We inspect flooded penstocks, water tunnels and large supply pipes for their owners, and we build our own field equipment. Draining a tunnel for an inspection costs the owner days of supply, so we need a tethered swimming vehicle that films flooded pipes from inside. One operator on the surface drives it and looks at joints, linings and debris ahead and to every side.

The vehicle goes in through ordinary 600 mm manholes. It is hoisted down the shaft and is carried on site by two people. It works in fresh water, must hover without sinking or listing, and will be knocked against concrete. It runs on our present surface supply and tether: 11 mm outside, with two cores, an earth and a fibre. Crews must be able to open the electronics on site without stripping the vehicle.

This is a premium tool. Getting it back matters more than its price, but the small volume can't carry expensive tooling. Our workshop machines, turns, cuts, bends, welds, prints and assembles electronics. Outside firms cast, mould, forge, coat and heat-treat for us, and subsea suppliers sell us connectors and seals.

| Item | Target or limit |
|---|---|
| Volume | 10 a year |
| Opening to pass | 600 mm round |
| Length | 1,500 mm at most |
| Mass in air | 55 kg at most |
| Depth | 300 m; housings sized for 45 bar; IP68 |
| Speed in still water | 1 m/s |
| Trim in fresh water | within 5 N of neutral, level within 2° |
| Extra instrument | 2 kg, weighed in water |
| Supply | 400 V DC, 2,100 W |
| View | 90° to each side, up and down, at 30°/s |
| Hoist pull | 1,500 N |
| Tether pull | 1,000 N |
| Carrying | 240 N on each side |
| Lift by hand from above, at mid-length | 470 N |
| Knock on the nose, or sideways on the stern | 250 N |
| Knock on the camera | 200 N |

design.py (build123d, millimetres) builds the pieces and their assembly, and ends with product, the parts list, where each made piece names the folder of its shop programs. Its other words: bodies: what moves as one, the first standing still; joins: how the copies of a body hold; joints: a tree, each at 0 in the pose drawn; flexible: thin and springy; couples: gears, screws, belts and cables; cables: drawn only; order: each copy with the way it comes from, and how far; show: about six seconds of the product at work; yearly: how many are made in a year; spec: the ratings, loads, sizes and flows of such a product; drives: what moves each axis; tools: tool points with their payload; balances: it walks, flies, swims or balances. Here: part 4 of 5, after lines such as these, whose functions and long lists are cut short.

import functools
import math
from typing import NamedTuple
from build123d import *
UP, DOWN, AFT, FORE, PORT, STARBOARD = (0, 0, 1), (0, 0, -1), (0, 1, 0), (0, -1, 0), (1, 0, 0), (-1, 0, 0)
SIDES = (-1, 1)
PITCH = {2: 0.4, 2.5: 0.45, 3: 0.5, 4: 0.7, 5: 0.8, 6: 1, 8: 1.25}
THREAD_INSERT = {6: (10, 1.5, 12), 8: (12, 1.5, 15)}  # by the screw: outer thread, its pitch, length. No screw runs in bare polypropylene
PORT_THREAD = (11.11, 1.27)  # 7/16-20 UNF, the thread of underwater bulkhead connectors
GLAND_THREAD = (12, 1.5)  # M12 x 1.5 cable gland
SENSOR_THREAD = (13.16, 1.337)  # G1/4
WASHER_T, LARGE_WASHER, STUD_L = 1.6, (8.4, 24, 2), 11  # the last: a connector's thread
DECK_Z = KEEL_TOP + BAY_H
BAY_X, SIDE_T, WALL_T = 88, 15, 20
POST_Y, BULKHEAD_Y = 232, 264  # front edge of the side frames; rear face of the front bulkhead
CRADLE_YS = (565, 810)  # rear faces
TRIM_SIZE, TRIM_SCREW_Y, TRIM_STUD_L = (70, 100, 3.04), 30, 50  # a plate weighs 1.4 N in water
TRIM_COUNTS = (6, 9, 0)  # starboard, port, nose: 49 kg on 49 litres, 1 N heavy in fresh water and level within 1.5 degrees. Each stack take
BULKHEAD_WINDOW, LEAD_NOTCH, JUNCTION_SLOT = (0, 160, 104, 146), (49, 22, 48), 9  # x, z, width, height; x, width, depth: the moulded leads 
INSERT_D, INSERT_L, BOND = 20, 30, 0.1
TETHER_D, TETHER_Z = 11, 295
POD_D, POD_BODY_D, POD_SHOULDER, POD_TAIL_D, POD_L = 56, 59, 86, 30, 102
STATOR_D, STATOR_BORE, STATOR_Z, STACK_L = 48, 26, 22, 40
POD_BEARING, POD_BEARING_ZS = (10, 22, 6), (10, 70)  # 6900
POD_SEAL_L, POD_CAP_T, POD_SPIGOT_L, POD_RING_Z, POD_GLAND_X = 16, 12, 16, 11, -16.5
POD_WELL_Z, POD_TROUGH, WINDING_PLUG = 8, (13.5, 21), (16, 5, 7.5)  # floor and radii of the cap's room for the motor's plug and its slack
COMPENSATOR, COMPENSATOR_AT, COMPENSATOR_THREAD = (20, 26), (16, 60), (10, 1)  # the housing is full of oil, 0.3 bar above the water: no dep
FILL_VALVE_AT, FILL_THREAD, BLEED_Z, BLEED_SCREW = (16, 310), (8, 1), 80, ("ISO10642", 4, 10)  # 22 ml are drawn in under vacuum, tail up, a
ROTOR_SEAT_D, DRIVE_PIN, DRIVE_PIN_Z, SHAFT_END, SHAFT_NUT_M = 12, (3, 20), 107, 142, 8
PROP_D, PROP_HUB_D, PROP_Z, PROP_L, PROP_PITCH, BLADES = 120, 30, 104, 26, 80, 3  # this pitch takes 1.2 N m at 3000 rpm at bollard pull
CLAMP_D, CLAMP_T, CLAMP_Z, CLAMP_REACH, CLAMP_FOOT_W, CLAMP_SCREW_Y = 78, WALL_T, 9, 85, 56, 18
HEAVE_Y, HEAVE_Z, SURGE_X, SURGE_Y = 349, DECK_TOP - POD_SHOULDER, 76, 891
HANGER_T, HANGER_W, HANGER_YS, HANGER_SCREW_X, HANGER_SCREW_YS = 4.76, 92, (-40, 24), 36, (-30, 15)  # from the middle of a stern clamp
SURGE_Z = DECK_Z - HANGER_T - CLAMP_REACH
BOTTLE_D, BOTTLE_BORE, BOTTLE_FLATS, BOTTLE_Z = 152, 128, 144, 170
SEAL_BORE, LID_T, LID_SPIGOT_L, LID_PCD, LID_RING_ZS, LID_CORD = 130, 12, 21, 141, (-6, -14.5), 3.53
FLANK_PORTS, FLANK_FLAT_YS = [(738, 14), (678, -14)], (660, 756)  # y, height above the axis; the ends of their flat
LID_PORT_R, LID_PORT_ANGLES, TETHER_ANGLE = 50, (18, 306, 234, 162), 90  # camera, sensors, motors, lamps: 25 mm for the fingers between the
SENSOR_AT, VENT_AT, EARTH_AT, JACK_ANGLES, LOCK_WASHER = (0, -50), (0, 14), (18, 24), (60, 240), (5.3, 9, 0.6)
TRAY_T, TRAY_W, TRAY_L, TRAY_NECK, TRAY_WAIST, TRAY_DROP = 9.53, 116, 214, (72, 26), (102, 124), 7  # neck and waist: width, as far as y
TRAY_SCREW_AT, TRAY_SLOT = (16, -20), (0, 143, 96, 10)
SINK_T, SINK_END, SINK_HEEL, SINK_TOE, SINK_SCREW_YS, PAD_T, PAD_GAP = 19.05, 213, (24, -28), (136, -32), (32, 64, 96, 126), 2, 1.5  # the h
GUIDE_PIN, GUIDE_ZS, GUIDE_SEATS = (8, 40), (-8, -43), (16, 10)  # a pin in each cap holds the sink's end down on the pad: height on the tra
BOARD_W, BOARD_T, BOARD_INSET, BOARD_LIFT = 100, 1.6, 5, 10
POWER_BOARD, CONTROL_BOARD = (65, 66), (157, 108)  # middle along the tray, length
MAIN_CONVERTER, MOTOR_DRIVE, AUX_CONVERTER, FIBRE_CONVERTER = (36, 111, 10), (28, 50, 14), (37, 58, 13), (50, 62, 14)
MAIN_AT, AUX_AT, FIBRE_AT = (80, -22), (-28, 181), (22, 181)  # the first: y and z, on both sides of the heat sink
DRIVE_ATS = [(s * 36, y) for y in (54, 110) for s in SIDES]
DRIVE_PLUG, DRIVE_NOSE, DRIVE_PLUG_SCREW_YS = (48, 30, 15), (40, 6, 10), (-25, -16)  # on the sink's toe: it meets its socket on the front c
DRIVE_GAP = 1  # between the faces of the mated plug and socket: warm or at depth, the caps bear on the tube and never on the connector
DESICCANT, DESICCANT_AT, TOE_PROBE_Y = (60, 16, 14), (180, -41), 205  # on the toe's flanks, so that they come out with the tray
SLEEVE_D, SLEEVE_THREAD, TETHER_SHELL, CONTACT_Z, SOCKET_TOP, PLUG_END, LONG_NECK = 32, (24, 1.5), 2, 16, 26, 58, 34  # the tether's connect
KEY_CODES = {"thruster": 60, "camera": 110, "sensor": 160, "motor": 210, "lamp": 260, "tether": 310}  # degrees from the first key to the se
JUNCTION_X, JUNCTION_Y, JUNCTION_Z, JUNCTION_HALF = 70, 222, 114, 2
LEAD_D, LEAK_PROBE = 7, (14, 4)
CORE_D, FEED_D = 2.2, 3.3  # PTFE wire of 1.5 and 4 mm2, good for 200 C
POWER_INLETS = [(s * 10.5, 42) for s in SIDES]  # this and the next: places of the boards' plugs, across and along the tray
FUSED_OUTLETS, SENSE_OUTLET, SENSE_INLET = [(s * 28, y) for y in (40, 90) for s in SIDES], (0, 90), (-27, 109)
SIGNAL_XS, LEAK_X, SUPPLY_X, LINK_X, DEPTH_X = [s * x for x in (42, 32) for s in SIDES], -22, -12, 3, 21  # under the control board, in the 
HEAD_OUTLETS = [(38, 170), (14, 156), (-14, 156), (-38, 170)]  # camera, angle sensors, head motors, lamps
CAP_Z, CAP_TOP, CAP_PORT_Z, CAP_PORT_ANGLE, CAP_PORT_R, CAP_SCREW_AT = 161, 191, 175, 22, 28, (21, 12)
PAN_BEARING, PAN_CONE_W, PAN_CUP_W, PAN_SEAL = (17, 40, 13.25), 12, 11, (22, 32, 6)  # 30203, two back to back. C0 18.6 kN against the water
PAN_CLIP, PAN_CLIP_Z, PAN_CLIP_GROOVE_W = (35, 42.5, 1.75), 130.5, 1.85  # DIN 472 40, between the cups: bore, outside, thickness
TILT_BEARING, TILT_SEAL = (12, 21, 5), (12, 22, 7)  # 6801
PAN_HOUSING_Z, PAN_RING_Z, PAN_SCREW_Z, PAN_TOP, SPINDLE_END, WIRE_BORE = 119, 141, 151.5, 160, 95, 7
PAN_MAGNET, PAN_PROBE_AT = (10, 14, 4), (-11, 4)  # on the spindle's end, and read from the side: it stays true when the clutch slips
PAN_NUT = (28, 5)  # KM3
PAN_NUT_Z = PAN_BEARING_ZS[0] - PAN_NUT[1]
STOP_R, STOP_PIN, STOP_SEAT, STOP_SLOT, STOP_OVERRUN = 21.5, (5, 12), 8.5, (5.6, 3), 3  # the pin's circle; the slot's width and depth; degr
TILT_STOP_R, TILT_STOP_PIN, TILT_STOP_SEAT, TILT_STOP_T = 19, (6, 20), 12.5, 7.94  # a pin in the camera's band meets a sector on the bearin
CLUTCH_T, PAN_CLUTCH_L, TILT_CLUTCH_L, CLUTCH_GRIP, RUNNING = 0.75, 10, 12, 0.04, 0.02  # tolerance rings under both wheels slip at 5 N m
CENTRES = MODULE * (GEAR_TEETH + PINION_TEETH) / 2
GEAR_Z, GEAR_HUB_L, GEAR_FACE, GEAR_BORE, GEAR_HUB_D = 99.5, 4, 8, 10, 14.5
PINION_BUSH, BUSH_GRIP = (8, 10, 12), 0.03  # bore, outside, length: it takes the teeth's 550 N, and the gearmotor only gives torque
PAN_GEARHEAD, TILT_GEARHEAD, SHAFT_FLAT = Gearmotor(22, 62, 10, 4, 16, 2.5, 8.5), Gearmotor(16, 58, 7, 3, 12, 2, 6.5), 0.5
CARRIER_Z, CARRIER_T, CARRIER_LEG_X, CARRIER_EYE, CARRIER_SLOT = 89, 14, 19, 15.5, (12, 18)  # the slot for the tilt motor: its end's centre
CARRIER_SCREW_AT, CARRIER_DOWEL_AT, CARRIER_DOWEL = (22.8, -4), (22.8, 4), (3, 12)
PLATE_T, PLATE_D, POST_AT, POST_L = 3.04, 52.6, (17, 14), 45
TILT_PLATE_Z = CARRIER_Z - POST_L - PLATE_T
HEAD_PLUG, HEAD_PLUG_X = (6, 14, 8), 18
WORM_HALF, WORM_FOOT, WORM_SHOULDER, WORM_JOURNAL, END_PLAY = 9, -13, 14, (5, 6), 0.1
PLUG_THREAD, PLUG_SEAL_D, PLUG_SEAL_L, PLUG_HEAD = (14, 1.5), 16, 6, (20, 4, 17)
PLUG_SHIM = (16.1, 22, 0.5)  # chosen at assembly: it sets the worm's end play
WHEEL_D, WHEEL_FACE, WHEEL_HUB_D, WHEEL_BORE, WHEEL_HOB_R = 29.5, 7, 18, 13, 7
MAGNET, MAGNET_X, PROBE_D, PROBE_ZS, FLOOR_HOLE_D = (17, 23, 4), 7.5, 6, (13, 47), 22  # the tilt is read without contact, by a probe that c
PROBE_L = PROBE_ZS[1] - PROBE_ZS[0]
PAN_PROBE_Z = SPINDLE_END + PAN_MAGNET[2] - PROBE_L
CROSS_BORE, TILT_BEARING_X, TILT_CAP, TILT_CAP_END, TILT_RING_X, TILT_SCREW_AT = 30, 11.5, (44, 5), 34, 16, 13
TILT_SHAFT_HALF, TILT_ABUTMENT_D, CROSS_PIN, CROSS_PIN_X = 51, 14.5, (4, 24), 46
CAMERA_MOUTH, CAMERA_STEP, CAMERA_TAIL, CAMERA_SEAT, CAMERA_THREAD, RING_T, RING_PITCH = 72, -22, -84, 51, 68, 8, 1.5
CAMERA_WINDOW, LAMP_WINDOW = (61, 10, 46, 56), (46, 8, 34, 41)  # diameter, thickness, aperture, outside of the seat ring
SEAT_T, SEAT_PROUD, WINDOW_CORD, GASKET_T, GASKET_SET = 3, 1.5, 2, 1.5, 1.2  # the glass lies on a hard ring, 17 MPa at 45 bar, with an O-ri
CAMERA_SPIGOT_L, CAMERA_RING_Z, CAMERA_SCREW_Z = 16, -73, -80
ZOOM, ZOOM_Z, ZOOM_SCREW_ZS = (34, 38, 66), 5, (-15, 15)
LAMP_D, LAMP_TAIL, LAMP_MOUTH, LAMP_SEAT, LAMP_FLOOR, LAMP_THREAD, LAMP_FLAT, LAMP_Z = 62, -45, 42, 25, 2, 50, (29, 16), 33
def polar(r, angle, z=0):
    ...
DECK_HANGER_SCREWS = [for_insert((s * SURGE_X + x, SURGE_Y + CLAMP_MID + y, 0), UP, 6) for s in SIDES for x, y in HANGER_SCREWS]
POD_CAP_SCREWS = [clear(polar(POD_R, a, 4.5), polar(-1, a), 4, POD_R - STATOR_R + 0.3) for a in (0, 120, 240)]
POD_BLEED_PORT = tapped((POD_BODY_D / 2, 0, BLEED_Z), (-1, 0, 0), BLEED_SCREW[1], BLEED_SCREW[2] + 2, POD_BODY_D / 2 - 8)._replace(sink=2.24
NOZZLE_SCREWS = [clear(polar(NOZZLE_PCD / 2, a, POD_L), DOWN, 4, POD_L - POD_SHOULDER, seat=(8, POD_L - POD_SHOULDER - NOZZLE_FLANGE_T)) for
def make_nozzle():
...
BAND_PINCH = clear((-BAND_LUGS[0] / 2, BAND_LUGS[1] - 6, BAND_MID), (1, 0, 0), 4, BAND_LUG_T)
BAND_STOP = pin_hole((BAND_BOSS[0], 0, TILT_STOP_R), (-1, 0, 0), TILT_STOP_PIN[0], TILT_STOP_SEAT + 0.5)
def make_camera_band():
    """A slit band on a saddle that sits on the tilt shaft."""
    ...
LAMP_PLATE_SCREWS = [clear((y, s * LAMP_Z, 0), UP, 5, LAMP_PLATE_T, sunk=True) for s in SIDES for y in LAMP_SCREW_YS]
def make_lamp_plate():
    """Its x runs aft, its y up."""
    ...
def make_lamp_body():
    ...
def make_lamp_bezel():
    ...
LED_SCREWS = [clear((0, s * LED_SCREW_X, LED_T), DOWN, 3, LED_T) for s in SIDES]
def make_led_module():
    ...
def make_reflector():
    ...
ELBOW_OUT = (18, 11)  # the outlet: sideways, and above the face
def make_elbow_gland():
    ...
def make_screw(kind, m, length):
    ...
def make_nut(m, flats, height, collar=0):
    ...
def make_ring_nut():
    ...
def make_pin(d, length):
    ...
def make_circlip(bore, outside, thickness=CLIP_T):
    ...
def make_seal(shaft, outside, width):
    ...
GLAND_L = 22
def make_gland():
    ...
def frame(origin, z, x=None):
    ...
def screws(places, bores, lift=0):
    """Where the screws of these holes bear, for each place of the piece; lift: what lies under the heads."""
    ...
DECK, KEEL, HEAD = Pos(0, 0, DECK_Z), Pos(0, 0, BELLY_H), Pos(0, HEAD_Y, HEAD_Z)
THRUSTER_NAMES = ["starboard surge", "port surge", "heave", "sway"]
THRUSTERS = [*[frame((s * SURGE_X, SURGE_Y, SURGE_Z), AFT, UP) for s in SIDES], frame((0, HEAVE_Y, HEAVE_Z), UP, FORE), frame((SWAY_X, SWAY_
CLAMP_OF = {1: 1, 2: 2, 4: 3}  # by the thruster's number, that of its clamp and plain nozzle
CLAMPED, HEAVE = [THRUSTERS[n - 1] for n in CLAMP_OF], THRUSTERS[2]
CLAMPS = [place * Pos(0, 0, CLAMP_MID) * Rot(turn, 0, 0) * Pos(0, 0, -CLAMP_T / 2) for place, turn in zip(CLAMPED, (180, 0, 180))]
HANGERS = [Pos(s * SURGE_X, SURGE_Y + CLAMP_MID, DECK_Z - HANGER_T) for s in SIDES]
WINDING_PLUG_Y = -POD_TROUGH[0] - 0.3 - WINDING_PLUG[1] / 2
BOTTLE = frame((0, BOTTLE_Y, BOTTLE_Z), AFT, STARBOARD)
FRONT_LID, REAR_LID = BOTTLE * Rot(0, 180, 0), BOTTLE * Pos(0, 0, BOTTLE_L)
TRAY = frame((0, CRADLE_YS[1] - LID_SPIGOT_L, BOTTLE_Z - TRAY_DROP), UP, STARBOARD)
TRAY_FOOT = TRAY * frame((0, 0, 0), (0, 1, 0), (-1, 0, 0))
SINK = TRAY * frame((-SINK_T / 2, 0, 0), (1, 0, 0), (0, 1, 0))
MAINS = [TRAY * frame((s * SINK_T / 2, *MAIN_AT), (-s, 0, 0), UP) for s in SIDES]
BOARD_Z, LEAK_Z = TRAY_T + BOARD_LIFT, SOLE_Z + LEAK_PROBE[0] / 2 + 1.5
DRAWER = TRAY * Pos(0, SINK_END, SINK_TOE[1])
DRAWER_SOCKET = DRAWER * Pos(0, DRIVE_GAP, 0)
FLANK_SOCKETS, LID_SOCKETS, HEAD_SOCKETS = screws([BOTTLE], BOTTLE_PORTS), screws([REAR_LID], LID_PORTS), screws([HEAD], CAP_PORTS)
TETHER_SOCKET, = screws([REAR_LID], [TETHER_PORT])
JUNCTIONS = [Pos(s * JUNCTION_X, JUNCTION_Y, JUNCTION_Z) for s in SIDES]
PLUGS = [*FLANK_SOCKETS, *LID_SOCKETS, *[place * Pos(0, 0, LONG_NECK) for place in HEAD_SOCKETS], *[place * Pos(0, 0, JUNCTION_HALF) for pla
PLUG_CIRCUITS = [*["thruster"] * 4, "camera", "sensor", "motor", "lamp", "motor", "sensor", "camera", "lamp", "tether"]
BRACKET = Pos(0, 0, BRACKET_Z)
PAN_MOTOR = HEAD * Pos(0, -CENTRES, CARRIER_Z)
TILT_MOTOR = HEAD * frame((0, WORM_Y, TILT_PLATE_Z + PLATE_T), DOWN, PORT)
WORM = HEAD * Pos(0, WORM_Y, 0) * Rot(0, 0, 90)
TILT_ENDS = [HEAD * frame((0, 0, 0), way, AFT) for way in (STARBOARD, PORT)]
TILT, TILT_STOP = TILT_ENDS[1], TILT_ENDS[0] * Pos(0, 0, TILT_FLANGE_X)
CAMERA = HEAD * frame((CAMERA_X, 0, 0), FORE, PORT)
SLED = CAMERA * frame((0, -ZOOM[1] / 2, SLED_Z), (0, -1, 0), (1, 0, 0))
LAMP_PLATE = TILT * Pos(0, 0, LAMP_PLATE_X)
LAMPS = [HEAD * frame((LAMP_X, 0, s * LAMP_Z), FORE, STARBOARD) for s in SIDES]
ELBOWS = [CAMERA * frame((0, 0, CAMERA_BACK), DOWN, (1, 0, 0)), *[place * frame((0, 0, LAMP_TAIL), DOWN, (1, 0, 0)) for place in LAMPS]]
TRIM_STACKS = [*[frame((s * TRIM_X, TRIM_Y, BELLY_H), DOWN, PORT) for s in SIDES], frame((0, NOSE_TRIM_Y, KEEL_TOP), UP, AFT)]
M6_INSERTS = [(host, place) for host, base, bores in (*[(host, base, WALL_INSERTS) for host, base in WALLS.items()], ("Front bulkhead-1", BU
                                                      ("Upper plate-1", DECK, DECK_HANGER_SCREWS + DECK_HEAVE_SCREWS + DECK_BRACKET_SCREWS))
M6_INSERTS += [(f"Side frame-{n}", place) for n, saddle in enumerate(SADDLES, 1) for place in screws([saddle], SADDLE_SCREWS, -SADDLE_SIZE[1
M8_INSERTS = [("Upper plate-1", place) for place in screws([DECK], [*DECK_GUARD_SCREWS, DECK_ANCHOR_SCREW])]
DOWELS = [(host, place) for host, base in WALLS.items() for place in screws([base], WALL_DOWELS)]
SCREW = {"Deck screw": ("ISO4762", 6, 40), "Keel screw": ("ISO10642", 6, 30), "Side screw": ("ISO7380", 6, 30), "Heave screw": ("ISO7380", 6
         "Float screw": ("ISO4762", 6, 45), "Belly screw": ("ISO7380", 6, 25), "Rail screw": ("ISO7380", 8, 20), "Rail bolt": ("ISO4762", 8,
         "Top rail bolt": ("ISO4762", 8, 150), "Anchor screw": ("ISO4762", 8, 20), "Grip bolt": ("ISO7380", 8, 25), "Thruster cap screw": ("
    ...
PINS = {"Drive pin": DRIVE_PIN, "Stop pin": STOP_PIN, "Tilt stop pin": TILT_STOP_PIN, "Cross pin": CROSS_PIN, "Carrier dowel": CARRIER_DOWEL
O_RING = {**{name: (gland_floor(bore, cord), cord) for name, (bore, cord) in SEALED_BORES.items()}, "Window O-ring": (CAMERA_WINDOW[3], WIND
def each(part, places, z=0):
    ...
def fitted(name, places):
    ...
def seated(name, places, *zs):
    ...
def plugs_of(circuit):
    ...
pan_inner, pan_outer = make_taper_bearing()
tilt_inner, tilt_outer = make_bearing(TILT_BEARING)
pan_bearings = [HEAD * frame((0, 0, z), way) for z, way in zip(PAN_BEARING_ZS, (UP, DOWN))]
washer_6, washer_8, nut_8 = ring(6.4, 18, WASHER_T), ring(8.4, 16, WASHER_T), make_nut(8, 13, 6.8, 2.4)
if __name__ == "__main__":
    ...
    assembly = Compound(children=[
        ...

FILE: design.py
        *each(make_screw(*BLEED_SCREW), screws(THRUSTERS, [POD_BLEED_PORT])),  # Bleed screw
        *each(make_seal(*POD_BEARING[:2], POD_SEAL_L), THRUSTERS, POD_L - POD_SEAL_L),  # Seal cartridge
        *seated("Thruster O-ring", THRUSTERS, POD_RING_Z),  # Thruster O-ring
        *each(make_gland(), [place * frame((POD_GLAND_X, 0, -POD_CAP_T), DOWN, (0, 1, 0)) for place in THRUSTERS]),  # Gland
        *fitted("Thruster cap screw", screws(THRUSTERS, POD_CAP_SCREWS)),  # Thruster cap screw
        *each(make_nozzle(), CLAMPED),  # Nozzle
        HEAVE * make_heave_nozzle(),  # Heave nozzle-1
        *fitted("Heave screw", screws([HEAVE], HEAVE_NOZZLE_SCREWS, WASHER_T)),  # Heave screw
        *fitted("Nozzle screw", screws(THRUSTERS, NOZZLE_SCREWS)),  # Nozzle screw
        *each(make_pin(*DRIVE_PIN), [place * frame((-DRIVE_PIN[1] / 2, 0, DRIVE_PIN_Z), (1, 0, 0)) for place in THRUSTERS]),  # Drive pin
        THRUSTERS[0] * make_left_propeller(),  # Left propeller-1
        *each(make_right_propeller(), THRUSTERS[1:]),  # Right propeller
        *each(nut_8, THRUSTERS, PROP_Z + PROP_L),  # Propeller nut
        *each(make_thruster_clamp(), CLAMPS),  # Thruster clamp
        *fitted("Clamp screw", screws(CLAMPS, [CLAMP_PINCH])),  # Clamp screw
        *each(make_thruster_hanger(), HANGERS),  # Thruster hanger
        *fitted("Stern clamp screw", screws(HANGERS, HANGER_CLAMP_SCREWS)),  # Stern clamp screw

        *fitted("Hanger screw", screws([DECK], DECK_HANGER_SCREWS, HANGER_T)),  # Hanger screw
        CLAMPS[2] * Pos(0, 0, -CLAMP_T) * make_sway_bracket(),  # Sway bracket-1
        *fitted("Sway screw", screws(CLAMPS[2:], CLAMP_SWAY_SCREWS, WASHER_T)),  # Sway screw

        BOTTLE * make_bottle_tube(),  # Bottle tube-1
        FRONT_LID * make_bottle_front_cap(),  # Bottle front cap-1
        REAR_LID * make_bottle_rear_cap(),  # Bottle rear cap-1
        *seated("Bottle O-ring", [FRONT_LID, REAR_LID], *LID_RING_ZS),  # Bottle O-ring
        *fitted("Bottle screw", screws([FRONT_LID, REAR_LID], LID_SCREWS, LOCK_WASHER[2])),  # Bottle screw
        *each(ring(*LOCK_WASHER), screws([FRONT_LID, REAR_LID], LID_SCREWS)),  # Serrated washer
        FRONT_LID * Pos(0, 0, LID_T) * ring(6.6, 50, 12),  # Anode-1
        *fitted("Anode screw", [FRONT_LID * Pos(0, 0, LID_T + 12)]),  # Anode screw
        *each(make_fitting(SENSOR_THREAD, 12, 19, 11), screws([REAR_LID], [SENSOR_PORT])),  # Depth sensor
        *each(make_fitting(PORT_THREAD, STUD_L, 17, 11), screws([REAR_LID], [VENT_PORT])),  # Vacuum plug
        TRAY * make_board_tray(),  # Board tray-1
        TRAY_FOOT * make_tray_foot(),  # Tray foot-1
        *fitted("Tray foot screw", screws([TRAY_FOOT], TRAY_FOOT_SCREWS)),  # Tray foot screw
        *fitted("Tray screw", screws([TRAY_FOOT], TRAY_SCREWS)),  # Tray screw
        SINK * make_heat_sink(),  # Heat sink-1
        SINK * make_gap_pad(),  # Gap pad-1
        *fitted("Sink screw", screws([TRAY], TRAY_SINK_SCREWS)),  # Sink screw
        *each(make_main_converter(), MAINS),  # Main converter
        *fitted("Converter screw", screws(MAINS, MAIN_SCREWS)),  # Converter screw
        *each(make_pin(*GUIDE_PIN), [screws([lid], [hole], -hole.depth)[0] for lid, hole in zip((REAR_LID, FRONT_LID), LID_GUIDES)]),  # Guide pin
        DRAWER * make_drive_plug(),  # Drive plug-1
        DRAWER_SOCKET * make_drive_socket(),  # Drive socket-1
        *fitted("Drive plug screw", screws([DRAWER], DRIVE_PLUG_SCREWS)),  # Drive plug screw
        *fitted("Drive socket screw", screws([DRAWER_SOCKET], DRIVE_SOCKET_SCREWS)),  # Drive socket screw
        *each(make_unit(MOTOR_DRIVE), [TRAY * Pos(*at) for at in DRIVE_ATS]),  # Motor drive
        TRAY * Pos(*AUX_AT) * make_unit(AUX_CONVERTER),  # Auxiliary converter-1
        TRAY * Pos(*FIBRE_AT) * make_unit(FIBRE_CONVERTER),  # Fibre converter-1
        *fitted("Unit screw", screws([TRAY], TRAY_UNIT_SCREWS)),  # Unit screw
        *each(make_post(3, 5.5, BOARD_LIFT, 4), screws([TRAY], TRAY_POSTS)),  # Board spacer
        TRAY * Pos(0, POWER_BOARD[0], BOARD_Z) * make_power_board(),  # Power board-1
        TRAY * Pos(0, CONTROL_BOARD[0], BOARD_Z) * make_control_board(),  # Control board-1
        *fitted("Board screw", screws([TRAY], TRAY_POSTS, BOARD_LIFT + BOARD_T)),  # Board screw
        SINK * Pos(*DESICCANT_AT, SINK_T) * block(DESICCANT),  # Desiccant-1
        *each(ring(0, *LEAK_PROBE), [TRAY * frame((0, SINK_HEEL[0], LEAK_Z), (0, -1, 0)), TRAY * frame((-SINK_T / 2, TOE_PROBE_Y, LEAK_Z), (-1, 0, 0))]),  # Leak probe
        *each(make_socket("thruster"), FLANK_SOCKETS),  # Socket
        LID_SOCKETS[0] * make_socket("camera"),  # Camera socket-1
        LID_SOCKETS[1] * make_socket("sensor"),  # Sensor socket-1
        LID_SOCKETS[2] * make_socket("motor"),  # Motor socket-1
        LID_SOCKETS[3] * make_socket("lamp"),  # Lamp socket-1
        TETHER_SOCKET * make_socket("tether"),  # Tether socket-1
        *each(make_earth_tag(), screws([REAR_LID], [EARTH_STUD])),  # Earth tag
        *fitted("Earth screw", screws([REAR_LID], [EARTH_STUD], 1)),  # Earth screw
        HEAD_SOCKETS[0] * make_socket("motor", LONG_NECK),  # Head motor socket-1
        HEAD_SOCKETS[1] * make_socket("sensor", LONG_NECK),  # Head sensor socket-1
        JUNCTIONS[0] * make_junction("camera"),  # Camera junction-1
        JUNCTIONS[1] * make_junction("lamp"),  # Lamp junction-1
        *each(make_nut(12, 18, 6), [frame((s * JUNCTION_X, BULKHEAD_Y, JUNCTION_Z), AFT) for s in SIDES]),  # Junction nut
        *plugs_of("thruster"),  # Plug
        *plugs_of("camera"),  # Camera plug
        *plugs_of("sensor"),  # Sensor plug
        *plugs_of("motor"),  # Motor plug
        *plugs_of("lamp"),  # Lamp plug
        *plugs_of("tether"),  # Tether plug
        *each(make_sleeve(), PLUGS[:-1]),  # Locking sleeve
        TETHER_SOCKET * make_sleeve(more=TETHER_SHELL),  # Tether sleeve-1
        *each(make_sleeve(blind=True), [place * Rot(180, 0, 0) for place in JUNCTIONS], JUNCTION_HALF),  # Blanking cap

        BRACKET * make_head_bracket(),  # Head bracket-1
        *fitted("Bracket screw", screws([BRACKET], BRACKET_LEG_SCREWS)),  # Bracket screw
        *fitted("Spindle screw", screws([BRACKET], BRACKET_TOP_SCREWS)),  # Spindle screw
        HEAD * make_pan_spindle(),  # Pan spindle-1
        HEAD * make_pan_housing(),  # Pan housing-1
        HEAD * make_column(),  # Column-1
        *seated("Pan O-ring", [HEAD], PAN_RING_Z),  # Pan O-ring
        *fitted("Column screw", screws([HEAD], COLUMN_SCREWS)),  # Column screw
        HEAD * Pos(0, -STOP_R, CAP_Z + STOP_SEAT - STOP_PIN[1]) * make_pin(*STOP_PIN),  # Stop pin-1
        *each(pan_inner, pan_bearings),  # Pan bearing inner
        *each(pan_outer, pan_bearings),  # Pan bearing outer
        HEAD * Pos(0, 0, PAN_CLIP_Z) * make_circlip(*PAN_CLIP),  # Pan circlip-1
        HEAD * Pos(0, 0, SPACER_Z) * make_pan_spacer(),  # Pan spacer-1
        *each(make_seal(*PAN_SEAL), [HEAD * Pos(0, 0, PAN_SEAL_Z + k * PAN_SEAL[2]) for k in range(2)]),  # Pan seal
        HEAD * Pos(0, 0, SPINDLE_END) * ring(PAN_MAGNET[0] + BOND, *PAN_MAGNET[1:]),  # Pan magnet-1
        HEAD * Pos(*PAN_PROBE_AT, PAN_PROBE_Z) * ring(0, PROBE_D, PROBE_L),  # Pan sensor-1
        HEAD * Pos(0, 0, PAN_NUT_Z) * make_ring_nut(),  # Spindle nut-1
        HEAD * Pos(0, 0, GEAR_Z) * make_pan_gear(),  # Pan gear-1
        HEAD * Pos(0, 0, GEAR_TOP - PAN_CLUTCH_L) * make_clutch(GEAR_BORE, PAN_CLUTCH_L),  # Pan clutch-1
        HEAD * Pos(0, -CENTRES, GEAR_TOP - PINION_L) * make_pan_pinion(),  # Pan pinion-1
        HEAD * make_gear_carrier(),  # Gear carrier-1
        *each(make_pin(*CARRIER_DOWEL), screws([HEAD], CARRIER_DOWELS), -CARRIER_DOWEL[1] / 2),  # Carrier dowel
        *fitted("Carrier screw", screws([HEAD], CARRIER_SCREWS)),  # Carrier screw
        HEAD * Pos(0, -CENTRES, CARRIER_TOP - PINION_BUSH[2]) * ring(PINION_BUSH[0] + RUNNING, PINION_BUSH[1] + BUSH_GRIP, PINION_BUSH[2]),  # Pinion bush-1
        *each(make_post(4, 7, POST_L, 7), [HEAD * frame((x, y, CARRIER_Z), DOWN) for x, y in POSTS]),  # Long spacer
        HEAD * Pos(0, 0, TILT_PLATE_Z) * make_tilt_motor_plate(),  # Tilt motor plate-1
        *fitted("Plate screw", [HEAD * frame((x, y, TILT_PLATE_Z), DOWN) for x, y in POSTS]),  # Plate screw
        *each(block(HEAD_PLUG), [HEAD * Pos(s * HEAD_PLUG_X, 0, TILT_PLATE_Z + PLATE_T) for s in SIDES]),  # Inner plug
        PAN_MOTOR * make_gearmotor(PAN_GEARHEAD),  # Pan gearmotor-1
        PAN_MOTOR * make_gearmotor_shaft(PAN_GEARHEAD),  # Pan gearmotor shaft-1
        TILT_MOTOR * make_gearmotor(TILT_GEARHEAD),  # Tilt gearmotor-1
        TILT_MOTOR * Rot(0, 0, -90) * make_gearmotor_shaft(TILT_GEARHEAD),  # Tilt gearmotor shaft-1
        *fitted("Motor screw", screws([HEAD], CARRIER_MOTOR_SCREWS)),  # Motor screw
        *fitted("Tilt motor screw", screws([TILT_MOTOR], motor_holes(TILT_GEARHEAD), PLATE_T)),  # Tilt motor screw
        WORM * make_coupling(),  # Coupling-1
        WORM * make_worm(),  # Worm-1
        WORM * make_worm_plug(),  # Worm plug-1
        WORM * Pos(0, 0, PLUG_FACE) * ring(*PLUG_SHIM),  # Plug shim-1
        WORM * Pos(0, 0, WORM_SHOULDER) * make_worm_bush(),  # Worm bush-1
        *seated("Plug O-ring", [WORM], PLUG_RING_Z),  # Plug O-ring
        TILT * make_tilt_shaft(),  # Tilt shaft-1
        TILT * make_worm_wheel(),  # Worm wheel-1
        TILT * Pos(0, 0, WHEEL_FACE / 2 - TILT_CLUTCH_L) * make_clutch(WHEEL_BORE, TILT_CLUTCH_L),  # Tilt clutch-1
        *each(tilt_inner, TILT_ENDS, TILT_BEARING_X),  # Tilt bearing inner
        *each(tilt_outer, TILT_ENDS, TILT_BEARING_X),  # Tilt bearing outer
        TILT * Pos(0, 0, MAGNET_X - MAGNET[2] / 2) * ring(MAGNET[0] + BOND, *MAGNET[1:]),  # Tilt magnet-1
        HEAD * Pos(MAGNET_X, 0, PROBE_ZS[0]) * ring(0, PROBE_D, PROBE_L),  # Tilt sensor-1
        *each(make_tilt_bearing_cap(), TILT_ENDS),  # Tilt bearing cap
        *seated("Tilt O-ring", TILT_ENDS, TILT_RING_X),  # Tilt O-ring
        *each(make_seal(*TILT_SEAL), [place * Pos(0, 0, TILT_SEAL_X + k * TILT_SEAL[2]) for place in TILT_ENDS for k in range(2)]),  # Tilt seal
        *fitted("Tilt cap screw", screws(TILT_ENDS[:1], TILT_CAP_SCREWS[:2]) + screws([TILT], TILT_CAP_SCREWS)),  # Tilt cap screw
        TILT_STOP * make_tilt_stop(),  # Tilt stop-1
        *fitted("Stop screw", screws([TILT_STOP], TILT_STOP_SCREWS)),  # Stop screw
        *each(make_pin(*TILT_STOP_PIN), screws([CAMERA], [BAND_STOP]), -TILT_STOP_SEAT),  # Tilt stop pin
        *each(make_pin(*CROSS_PIN), screws([TILT], TILT_SHAFT_HOLES), -JOURNAL_R - CROSS_PIN[1] / 2),  # Cross pin

        CAMERA * make_camera_band(),  # Camera band-1
        *fitted("Band screw", screws([CAMERA], [BAND_PINCH])),  # Band screw
        CAMERA * make_camera_housing(),  # Camera housing-1
        CAMERA * make_camera_ring(),  # Camera ring-1
        CAMERA * Pos(0, 0, CAMERA_SEAT - SEAT_T) * make_camera_seat(),  # Camera seat-1
        *seated("Window O-ring", [CAMERA], CAMERA_SEAT - SEAT_PROUD / 2),  # Window O-ring
        CAMERA * Pos(0, 0, CAMERA_SEAT) * ring(0, *CAMERA_WINDOW[:2]),  # Camera window-1
        CAMERA * Pos(0, 0, CAMERA_SEAT + CAMERA_WINDOW[1]) * make_camera_gasket(),  # Camera gasket-1
        CAMERA * make_camera_cap(),  # Camera cap-1
        *seated("Camera O-ring", [CAMERA], CAMERA_RING_Z),  # Camera O-ring
        *fitted("Camera screw", screws([CAMERA], CAMERA_SCREWS)),  # Camera screw
        SLED * make_camera_sled(),  # Camera sled-1
        *fitted("Sled screw", screws([SLED], SLED_CAP_SCREWS)),  # Sled screw
        CAMERA * make_zoom_block(),  # Zoom block-1
        *fitted("Zoom screw", screws([SLED], SLED_ZOOM_SCREWS)),  # Zoom screw
        LAMP_PLATE * make_lamp_plate(),  # Lamp plate-1
        *fitted("Lamp screw", screws([LAMP_PLATE], LAMP_PLATE_SCREWS)),  # Lamp screw
        *each(make_lamp_body(), LAMPS),  # Lamp body
        *each(make_lamp_bezel(), LAMPS),  # Lamp bezel
        *each(make_lamp_seat(), LAMPS, LAMP_SEAT - SEAT_T),  # Lamp seat
        *seated("Lamp O-ring", LAMPS, LAMP_SEAT - SEAT_PROUD / 2),  # Lamp O-ring
        *each(ring(0, *LAMP_WINDOW[:2]), LAMPS, LAMP_SEAT),  # Lamp window
        *each(make_lamp_gasket(), LAMPS, LAMP_SEAT + LAMP_WINDOW[1]),  # Lamp gasket
        *each(make_led_module(), LAMPS, LAMP_FLOOR),  # LED module
        *each(make_reflector(), LAMPS, LAMP_FLOOR),  # Reflector
        *fitted("LED screw", screws([place * Pos(0, 0, LAMP_FLOOR) for place in LAMPS], LED_SCREWS)),  # LED screw
        *each(make_elbow_gland(), ELBOWS),  # Elbow gland
    ])


# ---------------------------------------------------------------- product


def thread(d, pitch, z0, z1, male=True):
    return {"male": male, "d": d, "pitch": pitch, "from": [0, 0, z0], "to": [0, 0, z1]}


def threads(bores):
    return [{"male": False, "d": b.d, "pitch": b.pitch, "from": list(b.at), "to": list(Vector(b.at) + Vector(b.along) * b.thread)} for b in bores if b.thread]


def socket_threads(neck=0, stud=PORT_THREAD, sleeve=SLEEVE_THREAD):
    return [thread(*stud, 0, -STUD_L), thread(*sleeve, neck + 14, neck + SOCKET_TOP)]


def insert_threads(m):
    d, pitch, length = THREAD_INSERT[m]
    return [thread(d, pitch, 0, -length), thread(m, PITCH[m], 0, -length, False)]


def post_threads(m, length, stud):
    return [thread(m, PITCH[m], 0, -stud), thread(m, PITCH[m], length, length - 2 * m, False)]


def ring_thread(mouth, seat, d, window, male):
    return thread(d, RING_PITCH, mouth - 2.5 * male, ring_end(seat, window), male)


def made(name, material, finish, *planned):
    return {name: {"folder": name.lower().replace(" ", "_"), "material": material, "finish": finish, **({"threads": list(planned)} if planned else {})}}


def bought(name, what, material=None, finish=None, grams=None, tapped_as=None):
    given = {"bought": what, "material": material, "finish": finish, "grams": grams, "threads": tapped_as}
    return {name: {key: value for key, value in given.items() if value}}


def keyed(name, what, circuits, *more):
    """A bought connector for each of these circuits; name holds the place of the circuit's."""
    return {key: value for circuit in circuits for key, value in bought(name.format(circuit).capitalize(), f"{what}, second key at {KEY_CODES[circuit]} degrees", *more).items()}


def copies(name, *numbers):
    return [f"{name}-{n}" for n in numbers]


def run(name, first, last):
    return copies(name, *range(first, last + 1))


def put(names, way=None, travel=None, **more):
    step = {"put": [names] if isinstance(names, str) else names, **more}
    return {**step, "from": [round(v, 4) for v in way], "travel": travel} if way is not None else step


def group(name, *steps):
    return {"group": name, "steps": list(steps)}


def toward(place, way=UP):
    return tuple(Plane(place).from_local_coords(way) - place.position)


def point(place, *at):
    return tuple((place * Pos(*at)).position)


def screwed(name, first, places):
    """A step for each screw, along its own axis."""
    return [put(f"{name}-{first + k}", toward(place), SCREW[name][2] + 1) for k, place in enumerate(places)]


def let_in(host):
    """The steps that fit a plate's threaded inserts and dowels."""
    return [put(f"{name}-{n}", toward(place), 16) for name, places in (("Insert M6", M6_INSERTS), ("Insert M8", M8_INSERTS), ("Frame dowel", DOWELS)) for n, (its, place) in enumerate(places, 1) if its == host]


def trim_steps():
    steps, first = [], 1
    for n, (stack, count) in enumerate(zip(TRIM_STACKS, TRIM_COUNTS), 1):
        way = toward(stack)
        steps += [put(copies("Trim stud", 2 * n - 1, 2 * n), way, 14), *[put(name, way, 40) for name in run("Trim plate", first, first + count - 1)], put(copies("Trim nut", 2 * n - 1, 2 * n), way, 35)]
        first += count
    return steps


def rings(name, n):
    return [f"{name} bearing outer-{n}", f"{name} bearing inner-{n}"]


def propeller(n):
    return "Left propeller-1" if n == 1 else f"Right propeller-{n - 1}"


def thruster_steps(n):
    place, clamp = THRUSTERS[n - 1], CLAMP_OF.get(n)
    tail, mouth = toward(place), toward(place, DOWN)
    return [group(f"rotor {n}", put(f"Thruster shaft-{n}"), put(f"Thruster rotor-{n}", mouth, 55), put(rings("Thruster", 2 * n - 1), mouth, 8)),
            group(f"thruster cap {n}", put(f"Thruster cap-{n}"), put(f"Thruster O-ring-{n}", tail, 8), put(f"Gland-{n}", mouth, 10), put(f"Winding plug-{n}", tail, 10)),
            group(THRUSTER_NAMES[n - 1], put(f"Thruster housing-{n}"), put(rings("Thruster", 2 * n), mouth, 80), put(f"Housing circlip-{n}", mouth, 75), put(f"Thruster stator-{n}", mouth, 70), put(f"@rotor {n}", mouth, 145),
                  put(f"Shaft circlip-{n}", tail, 70), put(f"Seal cartridge-{n}", tail, 60), *([put(f"Thruster clamp-{clamp}", mouth, 40)] if clamp else []), put(f"@thruster cap {n}", mouth, 20),
                  *screwed("Thruster cap screw", 3 * n - 2, screws([place], POD_CAP_SCREWS)), put(f"Fill valve-{n}", mouth, 10), put(f"Compensator-{n}", mouth, 10),
                  put(f"Bleed screw-{n}", toward(place, (1, 0, 0)), 11),  # once oil stands in its port; the compensator is then charged through the valve
                  *(screwed("Clamp screw", clamp, screws([CLAMPS[clamp - 1]], [CLAMP_PINCH])) if clamp else []),
                  put(f"Drive pin-{n}", toward(place, (1, 0, 0)), 20), put(f"Nozzle-{clamp}" if clamp else "Heave nozzle-1", tail, 60), put(run("Nozzle screw", 4 * n - 3, 4 * n), tail, 14),
                  put(propeller(n), tail, 45), put(f"Propeller nut-{n}", tail, 14),
                  *[put(f"Thruster hanger-{n}", UP, 10), put(run("Stern clamp screw", 2 * n - 1, 2 * n), UP, 26)] * (n <= len(HANGERS)))]


def plugged(*numbers):
    steps = []
    for n in numbers:
        circuit, way = PLUG_CIRCUITS[n - 1], toward(PLUGS[n - 1])
        name = "Plug" if circuit == "thruster" else f"{circuit.capitalize()} plug"
        steps += [put(f"{name}-{PLUG_CIRCUITS[:n].count(circuit)}", way, 12), put("Tether sleeve-1" if circuit == "tether" else f"Locking sleeve-{n}", way, 47)]
    return steps


def window_steps(name, seal, n):
    return [put(f"{name} seat-{n}", FORE, 26), put(f"{seal}-{n}", FORE, 26), put(f"{name} window-{n}", FORE, 24), put(f"{name} gasket-{n}", FORE, 14)]


def lamp_steps(n):
    return group(f"lamp {n}", put(f"Lamp body-{n}"), put(f"Elbow gland-{n + 1}", AFT, 10), put(f"LED module-{n}", FORE, 45), put(run("LED screw", 2 * n - 1, 2 * n), FORE, 50), put(f"Reflector-{n}", FORE, 40),
                 *window_steps("Lamp", "Lamp O-ring", n), put(f"Lamp bezel-{n}", FORE, 10))


def tilt_cap_steps(n, inward):
    outward = tuple(-v for v in inward)
    return group(f"tilt cap {n}", put(f"Tilt bearing cap-{n}"), put(rings("Tilt", n), inward, 7), put(f"Tilt seal-{2 * n - 1}", outward, 16), put(f"Tilt seal-{2 * n}", outward, 9), put(f"Tilt O-ring-{n}", inward, 7))


def lead(body, corners, d=LEAD_D):
    """The points and directions of a cable along straights, with bends of a little over three diameters."""
    corners = [Vector(c) for c in corners]
    ways = [(b - a).normalized() for a, b in zip(corners, corners[1:])]
    stops = [(corners[0], ways[0])]
    for corner, before, after in zip(corners[1:], ways, ways[1:]):
        reach = 3.2 * d * math.tan(math.radians(before.get_angle(after)) / 2)
        stops += [(corner - before * reach, before), (corner + after * reach, after)]
    stops.append((corners[-1], ways[-1]))
    return [[body, [round(v, 1) for v in at], [round(v, 3) for v in way]] for k, (at, way) in enumerate(stops) if k == 0 or (at - stops[k - 1][0]).length > 1]


def cable(*stretches, d=LEAD_D, finish="black rubber"):
    return {"d": d, "finish": finish, "through": [stop for body, corners in stretches for stop in lead(body, corners, d)]}

def from_plug(n, reach=23):
    """From the contacts, out through the plug's moulded back."""
    return [point(PLUGS[n - 1], 0, 0, z) for z in (CONTACT_Z, PLUG_END + reach)]


def to_gland(n, reach=23):
    """Through a thruster's gland to the trough in its cap."""
    return [point(THRUSTERS[n - 1], POD_GLAND_X, 0, z) for z in (-POD_CAP_T - GLAND_L - reach, POD_WELL_Z)]


def wire(place, *corners, d=3, body="frame", finish="black rubber"):
    """A cable inside a housing, by its corners in that housing's coordinates."""
    return cable((body, [point(place, *corner) for corner in corners]), d=d, finish=finish)


def cores(colours, d, across, *corners):
    """Single wires side by side on the tray; across is the way of their row at the first corner."""
    corners = [Vector(c) for c in corners]
    ways = [(b - a).normalized() for a, b in zip(corners, corners[1:])]
    rows = [Vector(across) * (d + 0.2)]
    for before, after in zip(ways, [*ways[1:], ways[-1]]):
        rows.append(rows[-1] - before * (rows[-1].dot(before + after) / before.dot(before + after)))
    return [wire(TRAY, *[tuple(c + row * (k - (len(colours) - 1) / 2)) for c, row in zip(corners, rows)], d=d, finish=colour) for k, colour in enumerate(colours)]


PHASES, POLES = ("red plastic", "yellow plastic", "blue plastic"), ("red plastic", "black plastic")


def wet_leads():
    """The tether and the moulded leads, which are tied to the frame."""
    moving = "camera and lamps"
    turn_y, window_z, top, notch_z = 935, 294, DECK_Z - 6, 292  # behind the stern clamps; through the cradles; over the sway thruster; through the bulkhead
    crest, trough, loop_y, stub_y = 250, 100, 204, BULKHEAD_Y + 9
    reach = turn_y - CRADLE_YS[1] - LID_T - PLUG_END
    leads = [cable(("frame", [*from_plug(13, 36), (0, 916, TETHER_Z), (0, 1115, TETHER_Z), (0, 1260, 334), (0, 1500, 334)]), d=TETHER_D, finish="#e6efb4 plastic"),
             cable(("frame", [*from_plug(3), (118, 600, 150), (118, HEAVE_Y - POD_GLAND_X, 150), *to_gland(3)])), cable(("frame", [*from_plug(4), *to_gland(4, 44)]))]
    for s, flank, surge, outer, inner, head in ((-1, 2, 1, 5, 6, 10), (1, 1, 2, 8, 7, 9)):
        leads += [cable(("frame", [*from_plug(flank), (s * 156, 862, 136), (s * 138, 834, SURGE_Z + POD_GLAND_X), *to_gland(surge)])),
                  cable(("frame", [*from_plug(outer, reach), (s * 27, turn_y, 272), (s * 27, 680, 272), (s * 48, 580, window_z), (s * 48, 535, window_z), (s * 83, 490, top), (s * 83, stub_y + 24, top),
                                   (s * JUNCTION_X, stub_y + 24, JUNCTION_Z), (s * JUNCTION_X, stub_y, JUNCTION_Z)])),
                  cable(("frame", [*from_plug(inner, reach), (s * 16, turn_y, window_z), (s * 16, 680, window_z), (s * 39, 580, window_z), (s * 39, 532, window_z), (s * 75, 486, top), (s * 75, 345, top),
                                   (s * LEAD_NOTCH[0], 290, notch_z), (s * LEAD_NOTCH[0], 172, notch_z), *reversed(from_plug(head))]))]
    for elbow, plug, x, d in zip(ELBOWS, (11, 12, 12), (-26, 36, 22), (LEAD_D, 5, 5)):  # free loops to the camera and the lamps, long enough for pan and tilt together
        (x0, y0, z0), (x1, y1, z1) = from_plug(plug)[0], point(elbow, ELBOW_OUT[0], 0, ELBOW_OUT[1])
        hanging = [(x0, y0, z0), (x0, y0, crest), (x, loop_y, crest), (x, loop_y, trough), (x, loop_y - 24, trough)]
        leads.append(cable(("frame", hanging), (moving, [(x, y1, z1 - 24), (x, y1, z1), (x1, y1, z1)]), d=d))
    return leads


def phase_wires():
    """In each thruster's trough: from the lead to the plug, and on to the winding."""
    r, end, wires = -POD_GLAND_X, WINDING_PLUG[0] / 2, []
    for place in THRUSTERS:
        for k, colour in enumerate(PHASES, -1):
            z = POD_WELL_Z + 3.8 - 1.8 * k
            wires += [wire(place, (-r, -2 * k, 3), (-r, -2 * k, z), (-14.5, -10.5, z), (-end, WINDING_PLUG_Y, z), d=1.5, finish=colour),
                      wire(place, (end, WINDING_PLUG_Y, z), (14.5, -10.5, z), (r, 2 * k, z), (r, 2 * k, STATOR_Z - 4), d=1.5, finish=colour)]
    return wires


def bottle_wires():
    top, slot_y, inner_end = BOARD_Z + BOARD_T, TRAY_SLOT[1], STUD_L - LID_L
    tether_z, main_x, earth = TRAY_DROP + LID_PORT_R, SINK_T / 2 + MAIN_CONVERTER[2], (EARTH_AT[0] - 4, EARTH_AT[1] + TRAY_DROP)
    sensor_z, wall_x, probe_x = SENSOR_AT[1] + TRAY_DROP, 59, -(SINK_T + LEAK_PROBE[1]) / 2
    plug_y, socket_y, socket_z = SINK_END - DRIVE_PLUG[1], SINK_END + DRIVE_GAP + DRIVE_SOCKET_L / 2, SINK_TOE[1] + DRIVE_PLUG[2]

    def up_the_slot(x, drop):
        return [(x, slot_y, drop), (x, slot_y, BOARD_Z)]

    wires = [wire(TRAY, (0, inner_end, tether_z + 3), (0, 13, tether_z + 3), (earth[0], 13, earth[1]), (earth[0], 1, earth[1]), d=1.8, finish="green and yellow plastic"),
             wire(TRAY, (0, inner_end, tether_z - 3), (0, 20, tether_z - 3), (39.5, 20, 28), (39.5, 20, -38), (39.5, 195, -38), (39.5, 195, -FIBRE_CONVERTER[2]), d=2, finish="yellow plastic"),
             wire(TRAY, (-main_x, 120, -36), (-38, 120, -36), (-38, 185, -36), (-38, 185, -AUX_CONVERTER[2]), finish="orange plastic"),
             wire(TRAY, (*SENSE_OUTLET, top), (*SENSE_OUTLET, 38), (*SENSE_INLET, 38), (*SENSE_INLET, top), d=2, finish="red plastic"),
             wire(TRAY, (SUPPLY_X, 165, -AUX_CONVERTER[2]), (SUPPLY_X, 165, -25), *up_the_slot(SUPPLY_X, -25), finish="red plastic"),
             wire(TRAY, (LINK_X, 165, -FIBRE_CONVERTER[2]), (LINK_X, 165, -25), *up_the_slot(LINK_X, -25)),
             wire(TRAY, (0, inner_end + 1, sensor_z), (0, 8, sensor_z), (DEPTH_X, 14, sensor_z), *up_the_slot(DEPTH_X, sensor_z), d=2),
             wire(TRAY, (-6, SINK_HEEL[0] - 2, LEAK_Z), (-14, SINK_HEEL[0] - 2, LEAK_Z), (-14, TOE_PROBE_Y - 25, LEAK_Z), (probe_x, TOE_PROBE_Y - 6, LEAK_Z), d=2),
             wire(TRAY, (probe_x - 1, TOE_PROBE_Y, LEAK_Z), (LEAK_X, TOE_PROBE_Y, -44), *up_the_slot(LEAK_X, -44), d=2)]
    for s, (inlet_x, inlet_y) in zip(SIDES, POWER_INLETS):
        wires += [wire(TRAY, (s * 3, inner_end, tether_z), (s * 3, 6, tether_z), (s * 39.5, 6, 38), (s * 39.5, 6, -21), (s * 31, 45, -21), (s * main_x, 45, -21), finish="orange plastic"),
                  *cores(POLES, FEED_D, (s, 0, 0), (inlet_x, inlet_y, top), (inlet_x, inlet_y, 49), (s * 50.5, 21, 38), (s * 50.5, 21, -21), (s * 36, 56, -31), (s * main_x, 56, -31))]
        for (y, h), (socket_x, crest), (drive_y, drop) in zip(FLANK_PORTS, ((9, 50), (19, 24)), ((74, -27.5), (102, -22))):
            y, h = CRADLE_YS[1] - LID_SPIGOT_L - y, h + TRAY_DROP  # the flank sockets' tails are taped along the tube's wall, and the tray slides between them; their loops let the front cap come 55 mm off
            wires += [*cores(PHASES, CORE_D, UP, (s * (BOTTLE_FLATS / 2 - 3), y, h), (s * wall_x, y, h), (s * wall_x, TRAY_L + 4, h), (s * socket_x, socket_y, crest), (s * socket_x, socket_y, socket_z)),
                      *cores(PHASES, CORE_D, PORT, (s * 27, drive_y, -MOTOR_DRIVE[2]), (s * 27, drive_y, drop), (s * 27, plug_y - 22, drop), (s * 12, plug_y - 7, drop), (s * 12, plug_y, drop))]
    for (x, y), signal_x, (drive_x, drive_y) in zip(FUSED_OUTLETS, SIGNAL_XS, DRIVE_ATS):
        s = math.copysign(1, x)
        wires += [*cores(POLES, CORE_D, AFT, (drive_x + s * 8, y, -7), (s * 54, y, -7), (s * 54, y, 29), (s * 44, y, 45), (x, y, 45), (x, y, top)),
                  wire(TRAY, (signal_x, drive_y + 12, -MOTOR_DRIVE[2]), (signal_x, drive_y + 12, -21), *up_the_slot(signal_x, -21), d=2)]
    for angle, (x, y) in zip(LID_PORT_ANGLES, HEAD_OUTLETS):
        u, v, _ = polar(LID_PORT_R, angle)
        s, z = math.copysign(1, x), v + TRAY_DROP
        rise = [(u, 6, z), (x, 12, 52), (x, y, 52)] if v > 0 else [(u, 12, z), (s * 44.5, 14, -14), (s * 44.5, 14, 43), (x, 34, 59), (x, y, 59)]
        wires.append(wire(TRAY, (u, inner_end, z), *rise, (x, y, top)))
    return wires


def head_wires():
    """Down the hollow spindle, and between the motors, where they twist, to the inner plugs. All of it is wired on the bench, before the cartridge goes into the column."""
    plug_z, plug_y, (probe_x, probe_y) = TILT_PLATE_Z + PLATE_T + HEAD_PLUG[2], HEAD_PLUG[1] / 2, PAN_PROBE_AT
    pair, three = ((-0.6, "red plastic"), (0.6, "black rubber")), ((-1.1, "red plastic"), (0, "white plastic"), (1.1, "black rubber"))
    wires = []
    for port, s, strands in zip(CAP_PORTS, (1, -1), (pair, three)):
        inner_end = Vector(port.at) + Vector(port.along) * (COLUMN_R - CAP_PORT_R + STUD_L)
        for x, turn_z, plug_x in ((s * 0.6, 58, s * (HEAD_PLUG_X - 1)), (s * 1.7, 60, s * (HEAD_PLUG_X + 1))):
            for y, colour in strands:
                down, tail = [tuple(inner_end + (x, 0, -y)), (x, y, CAP_PORT_Z - y), (x, y, SPINDLE_END)], [(x, y, turn_z + 6), (x, y, turn_z), (plug_x, y, turn_z), (plug_x, y, plug_z)]
                wires.append(cable(("frame", [point(HEAD, *c) for c in down]), ("column", [point(HEAD, *c) for c in tail]), d=0.9, finish=colour))
    onward = [(colour, corners) for u, colour in pair for corners in (
        [(HEAD_PLUG_X - 2, -plug_y, plug_z - 4 + u), (10, -10.6, plug_z - 4 + u)],
        [(HEAD_PLUG_X + u, plug_y - 2, plug_z), (HEAD_PLUG_X + u, plug_y - 2, 70), (12 + u, 9, 83 + u), (5.6, 12.8, 83 + u)])]
    onward += [(colour, corners) for u, colour in three for corners in (
        [(HEAD_PLUG[0] / 2 - HEAD_PLUG_X, u, plug_z - 1), (MAGNET_X, u, plug_z - 1), (MAGNET_X, u, PROBE_ZS[1])],
        [(-HEAD_PLUG_X, probe_y + u, plug_z), (-HEAD_PLUG_X, probe_y + u, plug_z + 3), (probe_x, probe_y + u, PAN_PROBE_Z - 3), (probe_x, probe_y + u, PAN_PROBE_Z)])]
    return [*wires, *[wire(HEAD, *corners, d=0.9, body="column", finish=colour) for colour, corners in onward],
            wire(CAMERA, (0, 0, CAMERA_BACK + 8), (0, 0, ZOOM_Z - ZOOM[2] / 2), d=4, body="camera and lamps"),
            *[wire(place, (0, 0, LAMP_TAIL + 8), (0, 0, LAMP_FLOOR), body="camera and lamps") for place in LAMPS]]


STAINLESS, HARDENING, ALUMINIUM, SHEET, BRONZE = "stainless steel 316", "stainless steel 420", "aluminium 6061-T6", "aluminium 5052-H32", "phosphor bronze"
YELLOW, PALE, STEEL, ANODISED = "#ebe22e", "#cfd0cc plastic", "stainless steel", "dark grey anodised aluminium"
PAN_GEARMOTOR, TILT_GEARMOTOR = "DC gear motor 22 mm, 24 V 8 W, high-torque planetary head 590:1, 3.4 N m", "DC gear motor 16 mm, 24 V 10 W, planetary head 53:1, 0.4 N m"
MOTOR_KIT = "frameless brushless motor 48 x 40, 48 V 400 W, 3000 rpm"
ANGLE_SENSOR, TAPER_BEARING = "Hall angle sensor, probe 6 x 34, 3.3 V, analogue", "tapered roller bearing 30203, 17 x 40 x 13.25, C0 18.6 kN"
SIGNALS, TETHER_SLEEVE_THREAD = ("camera", "sensor", "motor", "lamp"), (SLEEVE_THREAD[0] + 2 * TETHER_SHELL, SLEEVE_THREAD[1])
JUNCTION_THREADS = [*[thread(*SLEEVE_THREAD, s * (JUNCTION_HALF + 14), s * (JUNCTION_HALF + SOCKET_TOP)) for s in SIDES],
                    {"male": True, "d": GLAND_THREAD[0], "pitch": GLAND_THREAD[1], "from": [0, JUNCTION_FACE, 0], "to": [0, JUNCTION_FACE + WALL_T + 9, 0]}]
CAMERA_SEALING, LAMP_SEALING = (CAMERA_MOUTH, CAMERA_SEAT, CAMERA_THREAD, CAMERA_WINDOW), (LAMP_MOUTH, LAMP_SEAT, LAMP_THREAD, LAMP_WINDOW)
EVERY_THRUSTER = range(1, 5)
EVERY_LAMP = (1, 2)
FOAM_BLOCKS = [*run("Fore block", 1, 2), "Middle block-1", "Aft block-1"]

product = {
    "name": "Pipeline inspection crawler robot",
    "yearly": 10,
    "balances": True,  # it swims
    "pieces": {
        **made("Float", "foam", YELLOW + " paint"), **made("Belly", "foam", YELLOW + " paint"), **made("Fin", "ABS", YELLOW + " plastic"),
        **made("Fore block", "foam", YELLOW + " paint"), **made("Middle block", "foam", YELLOW + " paint"), **made("Aft block", "foam", YELLOW + " paint"),
        **made("Upper plate", "PP", PALE), **made("Lower plate", "PP", PALE), **made("Side frame", "PP", PALE), **made("Front bulkhead", "PP", PALE), **made("Bottle cradle", "PP", PALE),
        **made("Foam insert", ALUMINIUM, "aluminium"), **made("Float sleeve", ALUMINIUM, "aluminium"), **made("Trim plate", STAINLESS, STEEL), **made("Tether anchor", STAINLESS, STEEL),
        **made("Nose guard", STAINLESS, STEEL), **made("Side rail", STAINLESS, STEEL), **made("Top rail", STAINLESS, STEEL), **made("Stern guard", STAINLESS, STEEL), **made("Rail foot", STAINLESS, STEEL),
        **made("Rail end", STAINLESS, STEEL), **made("Guard saddle", ALUMINIUM, "aluminium"), **made("Sway bracket", "acetal (POM)", "black plastic"),
        **made("Thruster housing", ALUMINIUM, ANODISED), **made("Thruster cap", ALUMINIUM, ANODISED), **made("Thruster shaft", STAINLESS, STEEL),
        **made("Nozzle", "PETG", "#3a5c8a plastic"), **made("Heave nozzle", "PETG", "#3a5c8a plastic"), **made("Thruster clamp", "acetal (POM)", "black plastic"), **made("Thruster hanger", SHEET, "aluminium"),
        **made("Bottle tube", ALUMINIUM, ANODISED), **made("Bottle front cap", ALUMINIUM, ANODISED), **made("Bottle rear cap", ALUMINIUM, ANODISED), **made("Board tray", ALUMINIUM, "aluminium"), **made("Tray foot", ALUMINIUM, "aluminium"),
        **made("Heat sink", ALUMINIUM, "aluminium"), **made("Power board", "FR4", "green plastic"), **made("Control board", "FR4", "green plastic"),
        **made("Head bracket", STAINLESS, STEEL), **made("Pan spindle", STAINLESS, STEEL), **made("Pan spacer", STAINLESS, STEEL), **made("Pan housing", STAINLESS, STEEL), **made("Column", STAINLESS, STEEL, *threads([WORM_ROOM])),
        **made("Gear carrier", ALUMINIUM, "aluminium"), **made("Tilt motor plate", SHEET, "aluminium"), **made("Pan gear", HARDENING, STEEL), **made("Pan pinion", HARDENING, STEEL),
        **made("Worm", HARDENING, STEEL), **made("Worm plug", BRONZE, "bronze", thread(*PLUG_THREAD, PLUG_NECK + 2.5, WORM_FOOT)),
        **made("Tilt shaft", STAINLESS, STEEL), **made("Tilt bearing cap", STAINLESS, STEEL), **made("Tilt stop", STAINLESS, STEEL),
        **made("Camera seat", "acetal (POM)", "black plastic"), **made("Lamp seat", "acetal (POM)", "black plastic"),
        **made("Camera housing", STAINLESS, STEEL, ring_thread(*CAMERA_SEALING, False)), **made("Camera ring", STAINLESS, STEEL, ring_thread(*CAMERA_SEALING, True)), **made("Camera cap", "acetal (POM)", "black plastic"),
        **made("Camera band", ALUMINIUM, "aluminium"), **made("Camera sled", SHEET, "aluminium"), **made("Camera gasket", "rubber EPDM", "black rubber"), **made("Lamp gasket", "rubber EPDM", "black rubber"),
        **made("Lamp plate", ALUMINIUM, "aluminium"), **made("Lamp body", ALUMINIUM, ANODISED, ring_thread(*LAMP_SEALING, False)), **made("Lamp bezel", ALUMINIUM, "aluminium", ring_thread(*LAMP_SEALING, True)),
        **{name: {"bought": f"{kind} M{m}x{length}", "material": STAINLESS, "finish": STEEL} for name, (kind, m, length) in SCREW.items()},
        **{name: {"bought": f"ORING {bore:g}x{cord}", "material": "rubber NBR"} for name, (bore, cord) in O_RING.items()},
        **bought("Washer M6", "large washer ISO 7093 for M6, 6.4 x 18 x 1.6", STAINLESS, STEEL, 3), **bought("Washer M8", "ISO7089 M8", STAINLESS, STEEL),
        **bought("Large washer", "large washer ISO 7093 for M8, 8.4 x 24 x 2", STAINLESS, STEEL, 6), **bought("Serrated washer", "serrated safety washer for M5, 5.3 x 9 x 0.6", STAINLESS, STEEL, 0.2),
        **bought("Insert M6", "screw-in threaded insert for plastics, M6 in M10 x 12", STAINLESS, STEEL, 4, insert_threads(6)), **bought("Insert M8", "screw-in threaded insert for plastics, M8 in M12 x 15", STAINLESS, STEEL, 6, insert_threads(8)),
        **bought("Trim stud", f"ROD M6x{TRIM_STUD_L}", STAINLESS, STEEL), **bought("Trim nut", "ISO7040 M6", STAINLESS, STEEL),
        **bought("Lock nut", "ISO7040 M8", STAINLESS, STEEL), **bought("Propeller nut", "ISO7040 M8", STAINLESS, STEEL),
        **bought("Spindle nut", "bearing lock nut KM3, M17 x 1", STAINLESS, STEEL, 13, [thread(*SPINDLE_THREAD[:2], 0, PAN_NUT[1], False)]), **bought("Junction nut", "ISO4035 M12x1.5", STAINLESS, STEEL),
        **{name: {"bought": f"ISO2338 {d}x{length}", "material": STAINLESS, "finish": STEEL} for name, (d, length) in PINS.items()},
        **bought("Gland", "pressure-proof cable gland M12 for 7 mm, with face seal, 45 bar", ALUMINIUM, "black plastic", 10, [thread(*GLAND_THREAD, 0, -8)]),
        **bought("Pan clutch", "torque-limiting tolerance ring 10 x 10, 5 N m", STAINLESS, STEEL, 0.6), **bought("Tilt clutch", "torque-limiting tolerance ring 13 x 12, 5 N m", STAINLESS, STEEL, 0.9),
        **bought("Pinion bush", "wrapped PTFE-lined bush 8 x 10 x 12", BRONZE, "bronze", 2.7), **bought("Worm bush", "flanged bronze bush 5 x 8 x 10", BRONZE, "bronze", 3),
        **bought("Worm wheel", "throated worm wheel, module 0.8, 34 teeth, right-handed, aluminium bronze, bored for a tolerance ring", "bronze", "bronze", 30),
        **bought("Coupling", "Oldham coupling 10 mm for a 3 mm flatted shaft, 0.5 N m", "brass", "brass", 5), **bought("Plug shim", "shim ring DIN 988, 16 x 22, 0.3 to 0.8 thick", STAINLESS, STEEL, 0.7),
        **{name: {"bought": what, "material": "spring steel", "finish": "blackened steel", "grams": grams, "flexible": True}
           for name, what, grams in (("Housing circlip", "circlip DIN 472 22 x 1", 1), ("Shaft circlip", "circlip DIN 471 10 x 1", 0.4), ("Pan circlip", "circlip DIN 472 40 x 1.75", 4.7))},
        **bought("Compensator", "diaphragm pressure compensator M10 x 1 with face seal, 5 ml of oil at 0.3 bar", "acetal (POM)", "black plastic", 14, [thread(*COMPENSATOR_THREAD, 0, -8)]),
        **bought("Fill valve", "oil fill check valve M8 x 1 with face seal and pressure-proof cap", STAINLESS, STEEL, 12, [thread(*FILL_THREAD, 0, -8)]),
        **bought("Bleed screw", "countersunk sealing screw M4 x 10 with an O-ring under its head", STAINLESS, STEEL, 1.2, [thread(BLEED_SCREW[1], PITCH[BLEED_SCREW[1]], -2.5, -BLEED_SCREW[2])]),
        **bought("Winding plug", "three-pole plug and socket 16 x 5 x 7.5, 15 A", "PA6", "yellow plastic", 2),
        **bought("Drive plug", "keyed blind-mate drawer plug, twelve poles of 20 A", "PBT-GF30", "black plastic", 28), **bought("Drive socket", "keyed blind-mate drawer socket, floating, twelve poles of 20 A", "PBT-GF30", "black plastic", 28),
        **bought("Inner plug", "keyed six-pole plug and socket 14 x 6 x 8, 2 A", "PA6", "white plastic", 1),
        **bought("Gap pad", "soft thermal gap pad 189 x 19 x 2 with a sliding film, 6 W/mK, self-adhesive", "silicone", "grey rubber", 23),
        **bought("Thruster bearing inner", "BEARING 6900"), **bought("Thruster bearing outer", "BEARING 6900"),
        **bought("Pan bearing inner", TAPER_BEARING, "bearing steel 100Cr6", "steel", 48), **bought("Pan bearing outer", TAPER_BEARING, "bearing steel 100Cr6", "steel", 30),
        **bought("Tilt bearing inner", "BEARING 6801"), **bought("Tilt bearing outer", "BEARING 6801"),
        **bought("Thruster stator", MOTOR_KIT, "copper", "copper", 340), **bought("Thruster rotor", MOTOR_KIT, "steel", "blackened steel", 110),
        **bought("Seal cartridge", "twin-lip shaft seal cartridge 10 x 22 x 16, 1 bar at 3000 rpm", "rubber NBR", "black rubber", 9),
        **bought("Pan seal", "rotary shaft seal 22 x 32 x 6 with support ring, 45 bar", "rubber NBR", "black rubber", 5), **bought("Tilt seal", "rotary shaft seal 12 x 22 x 7 with support ring, 45 bar", "rubber NBR", "black rubber", 4),
        **bought("Left propeller", "three-blade propeller 120 x 80, left-handed", "PA6-GF30", "#2f74d0 plastic", 40), **bought("Right propeller", "three-blade propeller 120 x 80, right-handed", "PA6-GF30", "#2f74d0 plastic", 40),
        **bought("Tether grip", "wire-mesh strain relief (cord grip) for 11 mm, with 6 mm lug and bend limiter, 1000 N", STAINLESS, STEEL, 110),
